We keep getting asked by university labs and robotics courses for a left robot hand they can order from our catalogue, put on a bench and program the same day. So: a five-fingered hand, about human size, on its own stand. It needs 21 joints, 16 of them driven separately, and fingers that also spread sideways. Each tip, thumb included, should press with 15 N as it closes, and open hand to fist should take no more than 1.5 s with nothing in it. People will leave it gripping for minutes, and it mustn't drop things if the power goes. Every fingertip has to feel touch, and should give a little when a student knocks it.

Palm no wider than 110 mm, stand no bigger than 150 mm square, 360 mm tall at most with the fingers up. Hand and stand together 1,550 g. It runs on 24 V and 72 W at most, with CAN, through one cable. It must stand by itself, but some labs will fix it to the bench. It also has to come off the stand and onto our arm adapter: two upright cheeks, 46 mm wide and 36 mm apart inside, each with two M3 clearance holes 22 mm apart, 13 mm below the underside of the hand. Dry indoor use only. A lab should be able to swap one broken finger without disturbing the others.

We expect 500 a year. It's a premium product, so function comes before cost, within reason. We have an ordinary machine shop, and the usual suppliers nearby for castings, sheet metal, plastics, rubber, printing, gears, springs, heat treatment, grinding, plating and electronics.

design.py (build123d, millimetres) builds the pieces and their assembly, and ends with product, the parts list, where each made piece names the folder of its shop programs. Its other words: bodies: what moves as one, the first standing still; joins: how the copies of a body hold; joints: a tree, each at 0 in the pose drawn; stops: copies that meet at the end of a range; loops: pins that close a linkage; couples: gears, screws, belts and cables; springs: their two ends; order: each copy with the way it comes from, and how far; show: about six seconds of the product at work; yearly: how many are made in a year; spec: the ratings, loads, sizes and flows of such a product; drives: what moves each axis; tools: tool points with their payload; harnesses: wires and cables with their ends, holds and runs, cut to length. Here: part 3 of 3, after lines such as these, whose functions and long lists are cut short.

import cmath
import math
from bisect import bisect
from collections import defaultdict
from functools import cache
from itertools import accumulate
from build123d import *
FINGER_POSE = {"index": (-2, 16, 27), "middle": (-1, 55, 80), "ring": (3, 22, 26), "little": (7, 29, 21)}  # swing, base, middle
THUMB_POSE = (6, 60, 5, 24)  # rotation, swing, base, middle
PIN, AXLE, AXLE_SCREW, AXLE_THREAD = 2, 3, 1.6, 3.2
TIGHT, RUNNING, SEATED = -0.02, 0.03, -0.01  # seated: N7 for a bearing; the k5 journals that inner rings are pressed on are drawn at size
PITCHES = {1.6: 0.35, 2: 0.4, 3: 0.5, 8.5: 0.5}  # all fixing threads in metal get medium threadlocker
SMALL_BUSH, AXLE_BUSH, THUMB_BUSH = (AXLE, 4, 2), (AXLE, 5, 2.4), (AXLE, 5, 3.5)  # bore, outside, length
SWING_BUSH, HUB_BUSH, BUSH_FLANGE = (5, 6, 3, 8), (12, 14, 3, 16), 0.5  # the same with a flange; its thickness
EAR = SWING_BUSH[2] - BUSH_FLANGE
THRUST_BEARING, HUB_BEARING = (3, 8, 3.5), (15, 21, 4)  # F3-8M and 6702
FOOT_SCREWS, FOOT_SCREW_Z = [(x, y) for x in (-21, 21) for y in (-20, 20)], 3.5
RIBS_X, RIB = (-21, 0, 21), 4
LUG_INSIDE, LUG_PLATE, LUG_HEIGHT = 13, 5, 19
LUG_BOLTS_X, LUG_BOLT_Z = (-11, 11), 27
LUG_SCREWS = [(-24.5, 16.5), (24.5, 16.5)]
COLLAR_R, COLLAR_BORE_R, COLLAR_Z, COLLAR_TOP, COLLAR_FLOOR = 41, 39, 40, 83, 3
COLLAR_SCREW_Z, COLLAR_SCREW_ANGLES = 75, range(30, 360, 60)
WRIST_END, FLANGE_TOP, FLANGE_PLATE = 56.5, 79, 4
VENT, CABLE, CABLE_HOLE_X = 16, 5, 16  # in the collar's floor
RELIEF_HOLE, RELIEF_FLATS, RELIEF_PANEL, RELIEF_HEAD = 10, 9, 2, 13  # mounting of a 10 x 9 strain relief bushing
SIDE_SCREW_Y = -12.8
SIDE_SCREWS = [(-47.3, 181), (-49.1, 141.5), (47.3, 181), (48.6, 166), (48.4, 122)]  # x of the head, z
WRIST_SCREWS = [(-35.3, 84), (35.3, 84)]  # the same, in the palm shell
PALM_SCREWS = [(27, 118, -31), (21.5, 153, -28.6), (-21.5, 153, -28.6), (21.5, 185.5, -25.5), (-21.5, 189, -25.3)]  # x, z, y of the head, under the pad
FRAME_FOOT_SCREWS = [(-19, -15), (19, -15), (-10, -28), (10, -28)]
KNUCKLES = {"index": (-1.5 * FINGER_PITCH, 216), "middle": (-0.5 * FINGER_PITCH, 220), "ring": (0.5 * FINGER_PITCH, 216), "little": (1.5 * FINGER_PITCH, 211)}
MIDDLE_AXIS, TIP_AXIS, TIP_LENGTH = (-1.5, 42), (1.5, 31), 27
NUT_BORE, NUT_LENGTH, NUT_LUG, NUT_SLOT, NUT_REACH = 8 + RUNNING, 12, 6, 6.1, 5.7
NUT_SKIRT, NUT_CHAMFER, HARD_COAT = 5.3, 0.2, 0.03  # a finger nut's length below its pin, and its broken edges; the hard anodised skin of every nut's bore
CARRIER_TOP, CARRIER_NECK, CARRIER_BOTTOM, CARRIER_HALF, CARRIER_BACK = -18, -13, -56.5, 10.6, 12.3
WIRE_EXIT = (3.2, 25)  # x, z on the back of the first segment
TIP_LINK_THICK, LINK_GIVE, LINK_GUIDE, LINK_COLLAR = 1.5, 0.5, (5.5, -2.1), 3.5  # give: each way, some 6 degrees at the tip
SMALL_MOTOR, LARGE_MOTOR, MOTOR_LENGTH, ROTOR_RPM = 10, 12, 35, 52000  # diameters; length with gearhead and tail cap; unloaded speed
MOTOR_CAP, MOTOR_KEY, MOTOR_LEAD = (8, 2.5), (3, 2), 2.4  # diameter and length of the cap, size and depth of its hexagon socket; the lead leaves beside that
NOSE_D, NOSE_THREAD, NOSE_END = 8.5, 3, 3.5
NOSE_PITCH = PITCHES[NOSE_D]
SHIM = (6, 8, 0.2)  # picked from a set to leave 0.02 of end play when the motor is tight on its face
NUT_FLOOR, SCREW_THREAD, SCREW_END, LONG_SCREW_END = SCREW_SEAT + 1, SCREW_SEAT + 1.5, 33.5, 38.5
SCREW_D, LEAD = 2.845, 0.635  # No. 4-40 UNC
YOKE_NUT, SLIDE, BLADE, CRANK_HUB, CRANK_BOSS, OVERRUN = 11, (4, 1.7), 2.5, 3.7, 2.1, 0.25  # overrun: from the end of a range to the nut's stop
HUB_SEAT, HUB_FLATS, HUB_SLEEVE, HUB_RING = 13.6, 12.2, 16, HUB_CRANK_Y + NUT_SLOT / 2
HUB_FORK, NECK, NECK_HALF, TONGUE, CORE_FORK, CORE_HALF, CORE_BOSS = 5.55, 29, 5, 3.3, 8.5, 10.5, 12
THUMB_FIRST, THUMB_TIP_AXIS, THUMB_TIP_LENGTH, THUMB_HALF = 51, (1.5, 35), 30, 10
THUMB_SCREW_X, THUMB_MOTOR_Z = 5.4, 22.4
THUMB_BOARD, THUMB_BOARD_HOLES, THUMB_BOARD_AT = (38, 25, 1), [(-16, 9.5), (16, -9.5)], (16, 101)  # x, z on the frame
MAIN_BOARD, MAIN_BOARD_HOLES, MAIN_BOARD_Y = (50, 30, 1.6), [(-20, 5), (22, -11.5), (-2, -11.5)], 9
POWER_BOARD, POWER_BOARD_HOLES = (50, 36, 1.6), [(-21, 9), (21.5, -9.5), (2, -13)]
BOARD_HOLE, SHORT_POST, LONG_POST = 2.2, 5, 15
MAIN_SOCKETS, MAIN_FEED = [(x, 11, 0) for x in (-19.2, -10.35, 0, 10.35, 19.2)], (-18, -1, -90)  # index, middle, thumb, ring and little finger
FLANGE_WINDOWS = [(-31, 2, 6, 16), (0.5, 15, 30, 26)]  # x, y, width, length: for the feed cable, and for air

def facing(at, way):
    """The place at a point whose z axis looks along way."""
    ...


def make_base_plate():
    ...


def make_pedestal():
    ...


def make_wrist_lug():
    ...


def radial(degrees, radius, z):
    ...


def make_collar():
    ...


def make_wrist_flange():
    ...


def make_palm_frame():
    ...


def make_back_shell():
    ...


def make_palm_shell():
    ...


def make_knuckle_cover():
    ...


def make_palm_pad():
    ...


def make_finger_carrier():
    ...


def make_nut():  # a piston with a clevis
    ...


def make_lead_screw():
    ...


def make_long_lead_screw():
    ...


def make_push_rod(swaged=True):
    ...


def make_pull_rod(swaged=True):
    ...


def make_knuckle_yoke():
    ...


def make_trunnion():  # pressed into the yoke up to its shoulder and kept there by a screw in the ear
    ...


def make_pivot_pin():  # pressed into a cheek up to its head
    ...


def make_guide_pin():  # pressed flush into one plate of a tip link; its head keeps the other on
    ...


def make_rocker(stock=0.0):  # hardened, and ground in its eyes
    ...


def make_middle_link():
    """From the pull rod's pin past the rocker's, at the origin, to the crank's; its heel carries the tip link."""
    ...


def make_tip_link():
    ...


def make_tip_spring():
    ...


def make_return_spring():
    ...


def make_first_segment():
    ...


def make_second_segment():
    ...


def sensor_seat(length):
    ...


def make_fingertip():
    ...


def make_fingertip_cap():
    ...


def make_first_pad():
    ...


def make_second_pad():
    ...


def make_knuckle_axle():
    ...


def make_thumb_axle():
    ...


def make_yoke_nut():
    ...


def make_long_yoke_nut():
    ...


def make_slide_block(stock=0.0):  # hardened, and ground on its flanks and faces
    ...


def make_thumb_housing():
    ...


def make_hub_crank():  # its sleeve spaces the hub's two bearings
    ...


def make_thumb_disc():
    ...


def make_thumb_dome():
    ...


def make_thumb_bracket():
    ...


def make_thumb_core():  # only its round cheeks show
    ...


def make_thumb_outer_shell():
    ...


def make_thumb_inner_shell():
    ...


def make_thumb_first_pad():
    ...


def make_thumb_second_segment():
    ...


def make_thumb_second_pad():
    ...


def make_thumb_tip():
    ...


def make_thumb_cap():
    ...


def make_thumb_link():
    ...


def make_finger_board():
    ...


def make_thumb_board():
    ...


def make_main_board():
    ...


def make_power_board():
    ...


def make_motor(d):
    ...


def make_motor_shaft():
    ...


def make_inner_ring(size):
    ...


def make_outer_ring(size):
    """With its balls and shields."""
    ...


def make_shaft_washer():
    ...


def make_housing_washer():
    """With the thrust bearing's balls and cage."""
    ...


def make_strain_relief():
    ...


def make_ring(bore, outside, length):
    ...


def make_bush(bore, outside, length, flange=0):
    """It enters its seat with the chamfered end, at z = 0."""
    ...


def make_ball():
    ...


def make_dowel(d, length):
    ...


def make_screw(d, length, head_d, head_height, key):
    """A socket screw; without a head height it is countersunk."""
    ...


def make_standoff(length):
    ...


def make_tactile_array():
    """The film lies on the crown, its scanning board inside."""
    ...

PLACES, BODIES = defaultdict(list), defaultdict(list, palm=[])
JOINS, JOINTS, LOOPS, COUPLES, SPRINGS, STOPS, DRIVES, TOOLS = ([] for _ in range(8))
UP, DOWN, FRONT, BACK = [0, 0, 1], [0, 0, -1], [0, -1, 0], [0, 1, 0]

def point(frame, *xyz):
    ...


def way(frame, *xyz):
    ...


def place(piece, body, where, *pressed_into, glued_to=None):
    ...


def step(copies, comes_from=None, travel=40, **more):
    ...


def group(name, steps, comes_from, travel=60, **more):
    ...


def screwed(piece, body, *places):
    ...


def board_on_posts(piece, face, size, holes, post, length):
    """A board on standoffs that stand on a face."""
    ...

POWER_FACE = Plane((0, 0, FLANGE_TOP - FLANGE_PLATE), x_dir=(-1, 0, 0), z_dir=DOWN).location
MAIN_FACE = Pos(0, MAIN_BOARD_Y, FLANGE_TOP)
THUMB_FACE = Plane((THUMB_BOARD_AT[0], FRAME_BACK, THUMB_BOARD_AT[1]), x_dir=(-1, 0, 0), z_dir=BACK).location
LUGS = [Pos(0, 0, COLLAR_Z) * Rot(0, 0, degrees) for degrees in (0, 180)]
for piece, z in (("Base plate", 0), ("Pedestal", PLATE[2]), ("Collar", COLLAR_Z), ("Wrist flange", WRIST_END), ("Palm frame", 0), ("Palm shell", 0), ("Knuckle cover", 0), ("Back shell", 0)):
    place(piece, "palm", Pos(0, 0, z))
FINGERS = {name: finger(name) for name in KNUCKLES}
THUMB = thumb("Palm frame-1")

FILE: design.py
# Service: the back shell uncovers the drive boards. The self-adhesive palm pad peels off its screws, the palm shell slides off over the
# straight, lowered thumb, and a finger then comes out with four screws and one plug.
HAND = [step("Palm frame-1"), *THUMB["base"], *(s for parts in FINGERS.values() for s in parts["steps"]),
        *board_on_posts("Thumb board", THUMB_FACE, THUMB_BOARD, THUMB_BOARD_HOLES, "Long standoff", LONG_POST),
        *group("wrist", [step("Wrist flange-1"), *board_on_posts("Main board", MAIN_FACE, MAIN_BOARD, MAIN_BOARD_HOLES, "Short standoff", SHORT_POST)], DOWN),
        *screwed("Screw M3x10", "palm", *(facing((x, y, FLANGE_TOP - FLANGE_PLATE), DOWN) for x, y in FRAME_FOOT_SCREWS)),
        *board_on_posts("Power board", POWER_FACE, POWER_BOARD, POWER_BOARD_HOLES, "Short standoff", SHORT_POST),
        step("Palm shell-1", path=[[0, -14, 0], [-20, -35, 4]]), step("Knuckle cover-1", path=[[0, -12, 0], [0, -20, -20]]),
        *(screwed("Sunk screw M2x12" if y < -30 else "Sunk screw M2x10" if y < -27 else "Sunk screw M2x8", "palm", facing((x, y, z), FRONT))[0] for x, z, y in PALM_SCREWS),
        step(place("Palm pad", "palm", Pos(), glued_to="Palm shell-1"), FRONT, 15), *THUMB["segments"],
        step("Back shell-1", BACK, 70), *screwed("Sunk screw M2x6", "palm", *(facing((x, SIDE_SCREW_Y, z), (x, 0, 0)) for x, z in SIDE_SCREWS + WRIST_SCREWS)),
        *group("collar", [step("Collar-1"), step([place("Wrist lug", "palm", lug) for lug in LUGS], DOWN),
                          *screwed("Screw M3x8", "palm", *(lug * Pos(x, y, COLLAR_FLOOR) for lug in LUGS for x, y in LUG_SCREWS))], DOWN),
        *screwed("Sunk screw M2x6", "palm", *(facing(*radial(degrees, COLLAR_R - 0.2, COLLAR_SCREW_Z)) for degrees in COLLAR_SCREW_ANGLES)),
        step(place("Strain relief", "palm", Pos(CABLE_HOLE_X, 0, COLLAR_Z + COLLAR_FLOOR - RELIEF_PANEL) * Rot(180, 0, 0)), DOWN, 15)]
JOINS.append(["Strain relief-1", "Collar-1", "snap"])
ORDER = [step("Base plate-1"), step("Pedestal-1", UP), *screwed("Tapping screw", "palm", *(facing((x, y, FOOT_SCREW_Z), DOWN) for x, y in FOOT_SCREWS)),
         *group("hand", HAND, UP), *screwed("Screw M3x8", "palm", *(lug * facing((x, LUG_INSIDE + LUG_PLATE + RIB, LUG_BOLT_Z - COLLAR_Z), BACK) for lug in LUGS for x in LUG_BOLTS_X))]


# ======== Wiring
# 24 V, 3 A and CAN: supply cable to the power board's XH inlet, with its 4 A fuse, a transistor against reversed supply, surge diode and reservoir. The hand stops when this supply is cut.
# 24 V: over the feed cable to the main board, and over fuses and bus cables to the finger boards (2 A each) and the thumb board (3 A): all their motors at the limit.
# 3.3 V, 0.5 A: a step-down module on each of these six boards, for its controller, Hall sensors and tactile module.
# Motors: a seven-wire lead each to a three-phase DRV8313 bridge, which chops at 0.5 A for a 10 mm motor and at 1 A for a 12 mm one, whatever the controller does.
# Rated torque takes 0.42 and 0.88 A at most, for a fifth of the time. Tightening five tips to their rating draws about 1 A from the supply; the main controller keeps the sum under 3 A.
# The screws then hold by their own friction; there are no brakes.
# Position: the Hall sensors count the rotor's turns from a stop. After any loss of power, reset or miscount a digit obeys only the order to home, which opens it at a fifth of the current.
# A finger's stops: the second segment's back on the first, the push rods' eyes on the yoke, and a back nut on its floor, with all fingers swung one way. The thumb's: each nut on its floor.
# Tactile modules: a four-wire lead each, through the joints to its finger's board, where it has an I2C port to itself and a resettable 50 mA fuse.
SUPPLY_NETS, FEED_NETS = ("CANL", "CANH", "GND", "+24V"), ("VM", "VM", "GND", "GND", "CANH", "CANL")
FINGER_AMPS, THUMB_AMPS, SENSOR_NETS = (0.5, 0.5, 1), (1, 0.5, 0.5, 1), ("TIP", "GND", "SCL", "SDA")  # the limit of each channel
PHASE_SHARE = 0.82  # each phase carries the current for two thirds of a turn
LANE = 3.9  # x of a sensor's lead, beside the links


def motor_nets(channel):
    return *(f"M{channel}{phase}" for phase in "UVW"), "GND", "+3V3", f"SIN{channel}", f"COS{channel}"


def bus_nets(limits):
    """One contact each way for every ampere, and a further ground where the plug would else be a motor's."""
    count = round(sum(limits))
    nets = ("VM",) * count + ("DATA",) + ("GND",) * count
    return nets + ("GND",) * (len(nets) == len(motor_nets(1)))


def wires(nets, start, end, size, colours, amps):
    return [[net, f"{start}.{k}", f"{end}.{k}", f"{size} {colour}", load] for k, (net, colour, load) in enumerate(zip(nets, colours.split(), (*amps, 0.01, 0.01, 0.01, 0.01)), 1)]


def motor_wires(limits, channel, start, end):
    amps = limits[channel - 1]
    return wires(motor_nets(channel), start, end, "AWG30 flex" if amps > 0.7 else "AWG32 flex", "brown orange yellow black red blue green", (amps * PHASE_SHARE,) * 3)


def bus_wires(main_socket, limits):
    nets, colours = bus_nets(limits), {"VM": "red", "DATA": "white", "GND": "black"}
    return wires([net.replace("VM", f"BUS{main_socket}>VM") for net in nets], "main", "board", "AWG28 silicone", " ".join(colours[net] for net in nets),
                 [0.01 if net == "DATA" else 1 for net in nets])


def sensor_wires(end):
    return wires(SENSOR_NETS, "sensor", end, "AWG32 flex", "black black black black", ())


def motor_end(copy, side):
    """side: where the lead leaves the tail cap, slanting away from the key's socket."""
    piece, number = copy.split("-")
    frame, (x, y) = PLACES[piece][int(number) - 1], side
    return {"on": copy, "by": "lead", "at": point(frame, x * MOTOR_LEAD, y * MOTOR_LEAD, -MOTOR_LENGTH), "out": way(frame, x, y, -1), "row": way(frame, y, -x, 0), "pitch": 0.7}


def sensor_end(copy, seat):
    return {"on": copy, "by": "lead", "at": point(seat, 2.3, -5.4, 0), "out": way(seat, 0, -1, -1), "row": way(seat, 1, 0, 0), "pitch": 0.6}


def socket(board, number):
    return {"board": board, "ref": f"J{number}", "keyed": "by the length of its lead"}


def glued(copy, frame, at, along=UP):
    return {"by": "glue", "on": copy, "at": point(frame, *at), "along": way(frame, *along)}


def through(frame, *spots):
    return [point(frame, *spot) for spot in spots]


def harness(name, after, ends, runs, **more):
    return {"name": name, "after": after, "ends": ends, "runs": runs, **more}


def finger_wiring(name, parts, main_socket):
    (module, knuckle, first, second, third), board, (segment_1, segment_2) = parts["frames"], parts["board"], parts["segments"]
    tail, x = CARRIER_BOTTOM - MOTOR_LENGTH, MAIN_SOCKETS[main_socket - 1][0]
    inward = math.copysign(17, -x) - 2  # the bow in which a sensor's lead keeps its slack
    turns = ([16, (-5.4, 13.5, tail - 3)], [15, (5, 13.5, tail - 2.5)], [56, (0, 4, tail - 4), (-0.5, 14, tail - 8), (-3, 20, tail), (-5, 19.5, tail + 11)])
    return [*(harness(f"{name} motor {k}", board, {"motor": motor_end(motor, (0, 1)), "board": socket(board, k)}, [["motor", length, *through(module, *turn), "board"]],
                      wires=motor_wires(FINGER_AMPS, k, "motor", "board")) for k, (motor, (length, *turn)) in enumerate(zip(parts["motors"], turns), 1)),
            harness(f"{name} sensor", board, {"sensor": sensor_end(parts["sensor"], third * sensor_seat(TIP_LENGTH)), "board": {**socket(board, 5), "fitted_in_place": True}},
                    [["sensor", 27, point(third, LANE, 0.5, 3), "second", 38, point(second, LANE, 0.5, 0), "slot", 106,
                      point(first, WIRE_EXIT[0], 10.5, WIRE_EXIT[1] - 4.5),
                      point(knuckle, 1, 15.5, 2), *through(module, (0, 19.4, -16), (inward, 22, -27), (inward, 24, -36), (-4, 22, -43)), "board"]],
                    holds={"second": glued(segment_2, second, (LANE, -0.7, 17)),
                           "slot": glued(segment_1, first, (WIRE_EXIT[0] + 0.5, 6.5, WIRE_EXIT[1]), (0, 1, -1))},  # potted in silicone, as a grommet
                    wires=sensor_wires("board")),
            harness(f"{name} bus", "@wrist", {"main": socket("Main board-1", main_socket), "board": socket(board, 4)},
                    [["main", 64, [x if name == "middle" else x * 1.4, 22, 106], *through(module, (2, 23.5, tail - 3), (5, 19.5, tail + 11)), "board"]],
                    wires=bus_wires(main_socket, FINGER_AMPS))]


def thumb_wiring():
    (centre, hub, neck, first, second, third), (bracket, core, segment), board = THUMB["frames"], THUMB["links"], "Thumb board-1"
    rotation, swing, base, middle = map(motor_end, THUMB["motors"], ((-1, 0), (0, -1), (1, 0), (1, 0)))
    later, beside = {"after": "@thumb"}, THUMB_SCREW_X
    plugs = {k: {**socket(board, k), **later, "fitted_in_place": True} for k in (2, 3, 6)}

    def palm_holds(clear, on_neck, on_housing):
        return {"neck": {**glued(bracket, neck, (TONGUE + clear, 15, on_neck), BACK), **later},
                "housing": {**glued("Thumb housing-1", centre, (-2, HUB_RING + EAR + clear, on_housing), (1, 0, 0)), **later}}

    return [harness("thumb rotation motor", board, {"motor": {**rotation, "out": [0.3, 1, 0.3]}, "board": socket(board, 1)}, [["motor", 31, [40, 6, 103], [35, 15, 99], "board"]],
                    wires=motor_wires(THUMB_AMPS, 1, "motor", "board")),
            harness("thumb swing motor", board, {"motor": swing, "board": socket(board, 4)}, [["motor", 43, [-17, 37.8, 115], [-13.3, 33, 114], [-11, 24, 113], [-3, 19, 111], "board"]],
                    wires=motor_wires(THUMB_AMPS, 4, "motor", "board")),
            harness("thumb bus", "@wrist", {"main": socket("Main board-1", 3), "board": socket(board, 5)}, [["main", 21, [1.5, 19.5, 100], "board"]],
                    wires=bus_wires(3, THUMB_AMPS)),
            harness("thumb bend motors", "Thumb axle-1", {"base": base, "middle": {**middle, "out": way(first, *DOWN)}, "plug 2": plugs[2], "plug 3": plugs[3]},
                    [["base", 60, *through(first, (-2.5, 12.5, 61), (0, 15, 55)), "valley", 45, *through(first, (0.5, 14.8, -3), (2, 11, -10), (5, 3, -9)), "neck"],
                     ["middle", 28, *through(first, (beside, 8, -9.5), (beside, 2, -6.5)), "neck"],
                     {"via": ["neck", 74, *through(hub, (-20, -24, -1), (-19.5, -12, -2)), [-40, 2, 107], "housing"], "cover": "braid"},
                     ["housing", 20, "fan"], ["fan", 23, [4, 16, 96], "plug 2"], ["fan", 36, [16, 16, 106], "plug 3"]],
                    holds={"valley": glued(core, first, (0, 14, 12)), **palm_holds(1.6, -1, -15), "fan": {"at": [-7, 12, 103], "along": [1, 0.4, 0]}},
                    wires=motor_wires(THUMB_AMPS, 2, "middle", "plug 2") + motor_wires(THUMB_AMPS, 3, "base", "plug 3")),
            harness("thumb sensor", "Thumb axle-1", {"sensor": sensor_end(THUMB["sensor"], third * sensor_seat(THUMB_TIP_LENGTH)), "board": plugs[6]},
                    [["sensor", 35, point(third, LANE, 0.5, 3), "second", 50, *through(second, (beside, -4, 9), (beside, -7, 0)), point(first, 3.5, -3, 39),
                      "channel", 45, point(first, beside, -5.5, 2), "neck", 80, *through(hub, (-20, -24, 2.5), (-19.5, -12, 2)), [-41, 2, 111], "housing", 45, [-5, 15, 107], [8, 17, 109], "board"]],
                    holds={"second": glued(segment, second, (5, 1, 18)), "channel": glued(core, first, (3.7, 0.2, 25)), **palm_holds(0.9, 2.5, -11)}, wires=sensor_wires("board"))]

HARNESSES = [*(item for (name, parts), main_socket in zip(FINGERS.items(), (1, 2, 4, 5)) for item in finger_wiring(name, parts, main_socket)), *thumb_wiring(),
             harness("feed", "Power board-1", {"power": socket("Power board-1", 2), "main": socket("Main board-1", 6)}, [["power", 30, [*FLANGE_WINDOWS[0][:2], FLANGE_TOP - 1], "main"]],
                     wires=wires(FEED_NETS, "power", "main", "AWG26 silicone", "red red black black yellow green", (1.7,) * 4)),
             # The supply cable is threaded through the loose collar and plugged in; the collar then slides up it, and the bushing closes round it.
             harness("supply", "Power board-1", {"inlet": {**socket("Power board-1", 1), "fitted_in_place": True}, "outside": {"by": "open", "at": [105, 95, 2.7], "out": [-0.6, -0.8, 0]}},
                     [["inlet", 16.5, "relief", 160, [24, 1, 22], [45, 13, 14], [60, 32, 10], [70, 46, 10], "outside"]],
                     holds={"relief": {"by": "Strain relief-1", "at": [CABLE_HOLE_X, 0, COLLAR_Z + 2], "along": DOWN, "after": "Strain relief-1"}},
                     cables=[{"kind": "4x0.34 twisted-pair cable", "d": CABLE, "from": "inlet", "to": "outside",
                              "cores": [[net, str(k), str(k), colour, amps] for k, (net, colour, amps) in enumerate(zip(SUPPLY_NETS, ("green", "yellow", "black", "red"), (0.05, 0.05, 3, 3)), 1)]}])]


def gesture(seconds, fingers, thumb_angles):
    move = {f"{name} {joint}": to - now for name, angles in zip(KNUCKLES, fingers) for joint, to, now in zip(("swing", "base", "middle"), angles, FINGER_POSE[name])}
    move |= {f"thumb {joint}": to - now for joint, to, now in zip(("rotation", "swing", "base", "middle"), thumb_angles, THUMB_POSE)}
    return {"move": move | {spring["to"][0]: 0 for spring in SPRINGS if "window" in spring}, "seconds": seconds}  # the springs keep the tip links centred


def made(material, finish, *names):
    return {name: {"folder": name.lower().replace(" ", "_"), "material": material, "finish": finish} for name in names}


def thread(male, d, pitch, z0, z1):
    return {"male": male, "d": d, "pitch": pitch, "from": [0, 0, z0], "to": [0, 0, z1]}


PIECES = {
    **made("aluminium 6061-T6", "black paint", "Base plate"),
    **made("acetal (POM)", "black plastic", "Pedestal"),
    **made("aluminium 6061-T6", "aluminium", "Wrist lug", "Collar", "Wrist flange", "Palm frame", "Back shell", "Palm shell", "Knuckle cover", "Finger carrier",
           "Fingertip", "Thumb housing", "Thumb dome", "Thumb inner shell", "Thumb outer shell", "Thumb tip"),
    **made("aluminium 7075-T6", "aluminium", "Knuckle yoke", "First segment", "Second segment", "Thumb disc", "Hub crank", "Thumb bracket", "Thumb core", "Thumb second segment"),
    **made("phosphor bronze", "brass", "Pull rod"),
    **made("phosphor bronze", "bronze", "Nut", "Yoke nut", "Long yoke nut"),
    **made("stainless steel 304", "stainless steel", "Lead screw", "Long lead screw"),
    **made("stainless spring steel 301", "stainless steel", "Middle link", "Tip link", "Thumb link"),
    **made("stainless steel 420", "stainless steel", "Push rod", "Knuckle axle", "Thumb axle", "Trunnion", "Pivot pin", "Guide pin", "Slide block", "Rocker"),  # the rods from tempered strip of 500 MPa yield, the rest hardened
    **made("spring steel", "steel", "Tip spring", "Return spring"),
    **made("rubber NBR", "#2b2c30 rubber", "Palm pad", "First pad", "Second pad", "Fingertip cap", "Thumb first pad", "Thumb second pad", "Thumb cap"),
    **made("FR4", "green plastic", "Finger board", "Thumb board", "Main board", "Power board"),
    **{f"Pin {size}": {"bought": f"hardened dowel pin {size.replace('x', ' m6 x ')}, steel, ISO 8734", "material": "bearing steel", "finish": "steel"}
       for size in ("2x3", "2x6", "2x8", "2x10", "2x14", "2x18", "2x20", "3x6", "3x13", "5x16")},
    **{f"Screw {size}": {"bought": f"ISO4762 {size}", "finish": "stainless steel"} for size in ("M2x4", "M2x8", "M3x8", "M3x10")},
    **{f"Sunk screw M2x{length}": {"bought": f"ISO10642 M2x{length}", "finish": "stainless steel"} for length in (5, 6, 8, 10, 12)},
    "Tapping screw": {"bought": "TAPPING 2.9x9.5"},
    "Pivot screw": {"bought": "ultra-low head socket screw M1.6x2.5, head 6 x 0.6", "material": "stainless steel", "finish": "stainless steel",
                    "threads": [thread(True, AXLE_SCREW, PITCHES[AXLE_SCREW], 0, -2.5)]},
    "Strain relief": {"bought": "strain relief bushing, hole 10 x 9, round cord 5", "material": "PA6", "finish": "black plastic"},
    "Ball": {"bought": "hardened pivot ball 4.5, bore 2, 3.3 wide", "material": "bearing steel", "finish": "chrome"},
    "Link collar": {"bought": "press-on collar 2 x 3.5 x 1.5, brass", "material": "brass", "finish": "brass"},
    "Shim": {"bought": "shim ring {} x {} x {}, stainless".format(*SHIM), "material": "stainless steel", "finish": "stainless steel"},
    "Tactile array": {"bought": "piezoresistive fingertip sensor module, 6 x 12 cells on a crown of 9.6 x 14.4, with scanning board, 20 N, 3.3 V, I2C", "material": "polyimide",
                      "finish": "#b8741a plastic", "grams": 0.9},
}
for piece, size in (("Joint bush", SMALL_BUSH), ("Knuckle bush", AXLE_BUSH), ("Thumb bush", THUMB_BUSH), ("Swing bush", SWING_BUSH), ("Hub bush", HUB_BUSH)):
    PIECES[piece] = {"bought": "{} bronze bush {} x {} x {}, CuSn8".format("flanged" if size[3:] else "solid", *size), "material": "phosphor bronze", "finish": "bronze"}
for piece, length in (("Short standoff", SHORT_POST), ("Long standoff", LONG_POST)):
    PIECES[piece] = {"bought": f"male-female hexagon standoff M2 x {length} + 3, 4 across flats, brass", "material": "brass", "finish": "brass",
                     "threads": [thread(True, 2, 0.4, 0, -3), thread(False, 2, 0.4, length, length - 4)]}
for kind, sold_as, size in (("F3-8M", "thrust ball bearing F3-8M", THRUST_BEARING), ("6702", "shielded ball bearing 6702ZZ", HUB_BEARING)):
    for ring in ("inner", "outer"):
        PIECES[f"{kind} {ring} ring"] = {"bought": "{}, {} x {} x {}".format(sold_as, *size), "material": "bearing steel", "finish": "chrome"}
# At the rated torque the rotors give 3.6 and 3.9 mN m (12 mm, two stages of 80% in all) and 1.9 and 1.6 mN m (10 mm, three stages of 72%).
for piece, d, ratio, torque, amps, grams in (("Fast motor", LARGE_MOTOR, 27, 0.078, 0.82, 21), ("Finger motor", LARGE_MOTOR, 38, 0.118, 0.88, 21),
                                             ("Medium motor", SMALL_MOTOR, 52, 0.07, 0.42, 14), ("Slow motor", SMALL_MOTOR, 80, 0.094, 0.37, 14)):
    unit = {"bought": f"brushless slotless planetary gear motor {d} mm, 24 V, {ratio}:1, {round(ROTOR_RPM / ratio, -1):.0f} rpm unloaded, {torque} N m at {amps} A and 20% duty, two linear Hall sensors",
            "material": "steel", "finish": "stainless steel"}
    PIECES[piece] = {**unit, "grams": grams, "threads": [thread(True, NOSE_D, NOSE_PITCH, 0, NOSE_THREAD)]}
    PIECES[piece + " shaft"] = unit
for piece, below, length in (("Nut", NUT_SKIRT, NUT_LENGTH), ("Yoke nut", YOKE_NUT / 2, YOKE_NUT), ("Long yoke nut", YOKE_NUT / 2, YOKE_NUT)):
    PIECES[piece]["threads"] = [thread(False, SCREW_D, LEAD, length - below, -below)]
for piece, end in (("Lead screw", SCREW_END), ("Long lead screw", LONG_SCREW_END)):
    PIECES[piece]["threads"] = [thread(True, SCREW_D, LEAD, end, SCREW_THREAD)]
PIECES["Push rod"]["set"] = PIECES["Pull rod"]["set"] = True


def copies(piece, shape):
    return [Rot(0, 0, 90) * where * shape for where in PLACES[piece]]


def on_table(item):
    """The hand is laid out with its palm toward -y and stands with it toward +x: turns every point and direction."""
    if isinstance(item, dict):
        return {key: on_table(value) for key, value in item.items()}
    if isinstance(item, list):
        return [-item[1], item[0], item[2]] if len(item) == 3 and all(isinstance(v, (int, float)) for v in item) else [on_table(v) for v in item]
    return item


if __name__ == "__main__":
    assembly = Compound(children=[
        *copies("Base plate", make_base_plate()),  # Base plate
        *copies("Pedestal", make_pedestal()),  # Pedestal
        *copies("Wrist lug", make_wrist_lug()),  # Wrist lug
        *copies("Collar", make_collar()),  # Collar
        *copies("Wrist flange", make_wrist_flange()),  # Wrist flange
        *copies("Palm frame", make_palm_frame()),  # Palm frame
        *copies("Back shell", make_back_shell()),  # Back shell
        *copies("Palm shell", make_palm_shell()),  # Palm shell
        *copies("Knuckle cover", make_knuckle_cover()),  # Knuckle cover
        *copies("Finger carrier", make_finger_carrier()),  # Finger carrier
        *copies("Fingertip", make_fingertip()),  # Fingertip
        *copies("Thumb housing", make_thumb_housing()),  # Thumb housing
        *copies("Thumb dome", make_thumb_dome()),  # Thumb dome
        *copies("Thumb inner shell", make_thumb_inner_shell()),  # Thumb inner shell
        *copies("Thumb outer shell", make_thumb_outer_shell()),  # Thumb outer shell
        *copies("Thumb second segment", make_thumb_second_segment()),  # Thumb second segment
        *copies("Thumb tip", make_thumb_tip()),  # Thumb tip
        *copies("Knuckle yoke", make_knuckle_yoke()),  # Knuckle yoke
        *copies("First segment", make_first_segment()),  # First segment
        *copies("Second segment", make_second_segment()),  # Second segment
        *copies("Thumb disc", make_thumb_disc()),  # Thumb disc
        *copies("Thumb bracket", make_thumb_bracket()),  # Thumb bracket
        *copies("Thumb core", make_thumb_core()),  # Thumb core
        *copies("Nut", make_nut()),  # Nut
        *copies("Rocker", make_rocker()),  # Rocker
        *copies("Pull rod", make_pull_rod()),  # Pull rod
        *copies("Yoke nut", make_yoke_nut()),  # Yoke nut
        *copies("Long yoke nut", make_long_yoke_nut()),  # Long yoke nut
        *copies("Slide block", make_slide_block()),  # Slide block
        *copies("Hub crank", make_hub_crank()),  # Hub crank
        *copies("Tip link", make_tip_link()),  # Tip link
        *copies("Thumb link", make_thumb_link()),  # Thumb link
        *copies("Tip spring", make_tip_spring()),  # Tip spring
        *copies("Return spring", make_return_spring()),  # Return spring
        *copies("Lead screw", make_lead_screw()),  # Lead screw
        *copies("Long lead screw", make_long_lead_screw()),  # Long lead screw
        *copies("Middle link", make_middle_link()),  # Middle link
        *copies("Push rod", make_push_rod()),  # Push rod
        *copies("Trunnion", make_trunnion()),  # Trunnion
        *copies("Pivot pin", make_pivot_pin()),  # Pivot pin
        *copies("Guide pin", make_guide_pin()),  # Guide pin
        *copies("Knuckle axle", make_knuckle_axle()),  # Knuckle axle
        *copies("Thumb axle", make_thumb_axle()),  # Thumb axle
        *copies("Palm pad", make_palm_pad()),  # Palm pad
        *copies("First pad", make_first_pad()),  # First pad
        *copies("Second pad", make_second_pad()),  # Second pad
        *copies("Fingertip cap", make_fingertip_cap()),  # Fingertip cap
        *copies("Thumb first pad", make_thumb_first_pad()),  # Thumb first pad
        *copies("Thumb second pad", make_thumb_second_pad()),  # Thumb second pad
        *copies("Thumb cap", make_thumb_cap()),  # Thumb cap
        *copies("Finger board", make_finger_board()),  # Finger board
        *copies("Thumb board", make_thumb_board()),  # Thumb board
        *copies("Main board", make_main_board()),  # Main board
        *copies("Power board", make_power_board()),  # Power board
        *copies("Pin 2x3", make_dowel(2, 3)),  # Pin 2x3
        *copies("Pin 2x6", make_dowel(2, 6)),  # Pin 2x6
        *copies("Pin 2x8", make_dowel(2, 8)),  # Pin 2x8
        *copies("Pin 2x10", make_dowel(2, 10)),  # Pin 2x10
        *copies("Pin 2x14", make_dowel(2, 14)),  # Pin 2x14
        *copies("Pin 2x18", make_dowel(2, 18)),  # Pin 2x18
        *copies("Pin 2x20", make_dowel(2, 20)),  # Pin 2x20
        *copies("Pin 3x6", make_dowel(3, 6)),  # Pin 3x6
        *copies("Pin 3x13", make_dowel(3, 13)),  # Pin 3x13
        *copies("Pin 5x16", make_dowel(5, 16)),  # Pin 5x16
        *copies("Screw M2x4", make_screw(2, 4, 3.8, 2, 1.5)),  # Screw M2x4
        *copies("Screw M2x8", make_screw(2, 8, 3.8, 2, 1.5)),  # Screw M2x8
        *copies("Screw M3x8", make_screw(3, 8, 5.5, 3, 2.5)),  # Screw M3x8
        *copies("Screw M3x10", make_screw(3, 10, 5.5, 3, 2.5)),  # Screw M3x10
        *copies("Sunk screw M2x5", make_screw(2, 5, 4.48, 0, 1.3)),  # Sunk screw M2x5
        *copies("Sunk screw M2x6", make_screw(2, 6, 4.48, 0, 1.3)),  # Sunk screw M2x6
        *copies("Sunk screw M2x8", make_screw(2, 8, 4.48, 0, 1.3)),  # Sunk screw M2x8
        *copies("Sunk screw M2x10", make_screw(2, 10, 4.48, 0, 1.3)),  # Sunk screw M2x10
        *copies("Sunk screw M2x12", make_screw(2, 12, 4.48, 0, 1.3)),  # Sunk screw M2x12
        *copies("Tapping screw", make_screw(2.9, 9.5, 5.5, 2.4, 2)),  # Tapping screw
        *copies("Pivot screw", make_screw(AXLE_SCREW, 2.5, 6, 0.6, 0.9)),  # Pivot screw
        *copies("Strain relief", make_strain_relief()),  # Strain relief
        *copies("Ball", make_ball()),  # Ball
        *copies("Tactile array", make_tactile_array()),  # Tactile array
        *copies("Joint bush", make_bush(*SMALL_BUSH)),  # Joint bush
        *copies("Knuckle bush", make_bush(*AXLE_BUSH)),  # Knuckle bush
        *copies("Thumb bush", make_bush(*THUMB_BUSH)),  # Thumb bush
        *copies("Swing bush", make_bush(*SWING_BUSH)),  # Swing bush
        *copies("Hub bush", make_bush(*HUB_BUSH)),  # Hub bush
        *copies("Link collar", make_ring(PIN + SEATED, LINK_COLLAR, TIP_LINK_THICK)),  # Link collar
        *copies("Shim", make_ring(*SHIM)),  # Shim
        *copies("Short standoff", make_standoff(SHORT_POST)),  # Short standoff
        *copies("Long standoff", make_standoff(LONG_POST)),  # Long standoff
        *copies("F3-8M inner ring", make_shaft_washer()),  # F3-8M inner ring
        *copies("F3-8M outer ring", make_housing_washer()),  # F3-8M outer ring
        *copies("6702 inner ring", make_inner_ring(HUB_BEARING)),  # 6702 inner ring
        *copies("6702 outer ring", make_outer_ring(HUB_BEARING)),  # 6702 outer ring
        *copies("Finger motor", make_motor(LARGE_MOTOR)),  # Finger motor
        *copies("Finger motor shaft", make_motor_shaft()),  # Finger motor shaft
        *copies("Fast motor", make_motor(LARGE_MOTOR)),  # Fast motor
        *copies("Fast motor shaft", make_motor_shaft()),  # Fast motor shaft
        *copies("Medium motor", make_motor(SMALL_MOTOR)),  # Medium motor
        *copies("Medium motor shaft", make_motor_shaft()),  # Medium motor shaft
        *copies("Slow motor", make_motor(SMALL_MOTOR)),  # Slow motor
        *copies("Slow motor shaft", make_motor_shaft()),  # Slow motor shaft
    ])

product = {
    "name": "Five-finger linkage hand on its stand",
    "yearly": 500,
    "pieces": PIECES, "bodies": BODIES, "joins": JOINS, "couples": COUPLES, "stops": STOPS, "drives": DRIVES,
    **on_table({"joints": JOINTS, "loops": LOOPS, "springs": SPRINGS, "tools": TOOLS, "order": ORDER, "harnesses": HARNESSES}),
    "show": [gesture(1.2, [(-10, 0, 0), (-3, 0, 0), (3, 0, 0), (10, 0, 0)], (-10, 8, 0, 0)),  # spread
             gesture(1.2, [(0, 70, 85)] * 4, (0, 25, 20, 10)),  # fist
             gesture(1.2, [(0, 5, 5)] * 4, (20, 85, 5, 5)),  # open, thumb opposed
             gesture(1.2, [(1, 59, 37), (1, 20, 25), (2, 12, 18), (6, 6, 12)], (3, 85, 25, 22.9)),  # pinch
             gesture(1.2, FINGER_POSE.values(), THUMB_POSE)],
    "spec": {"grams": 1550, "volts": 24, "watts": 72},
}
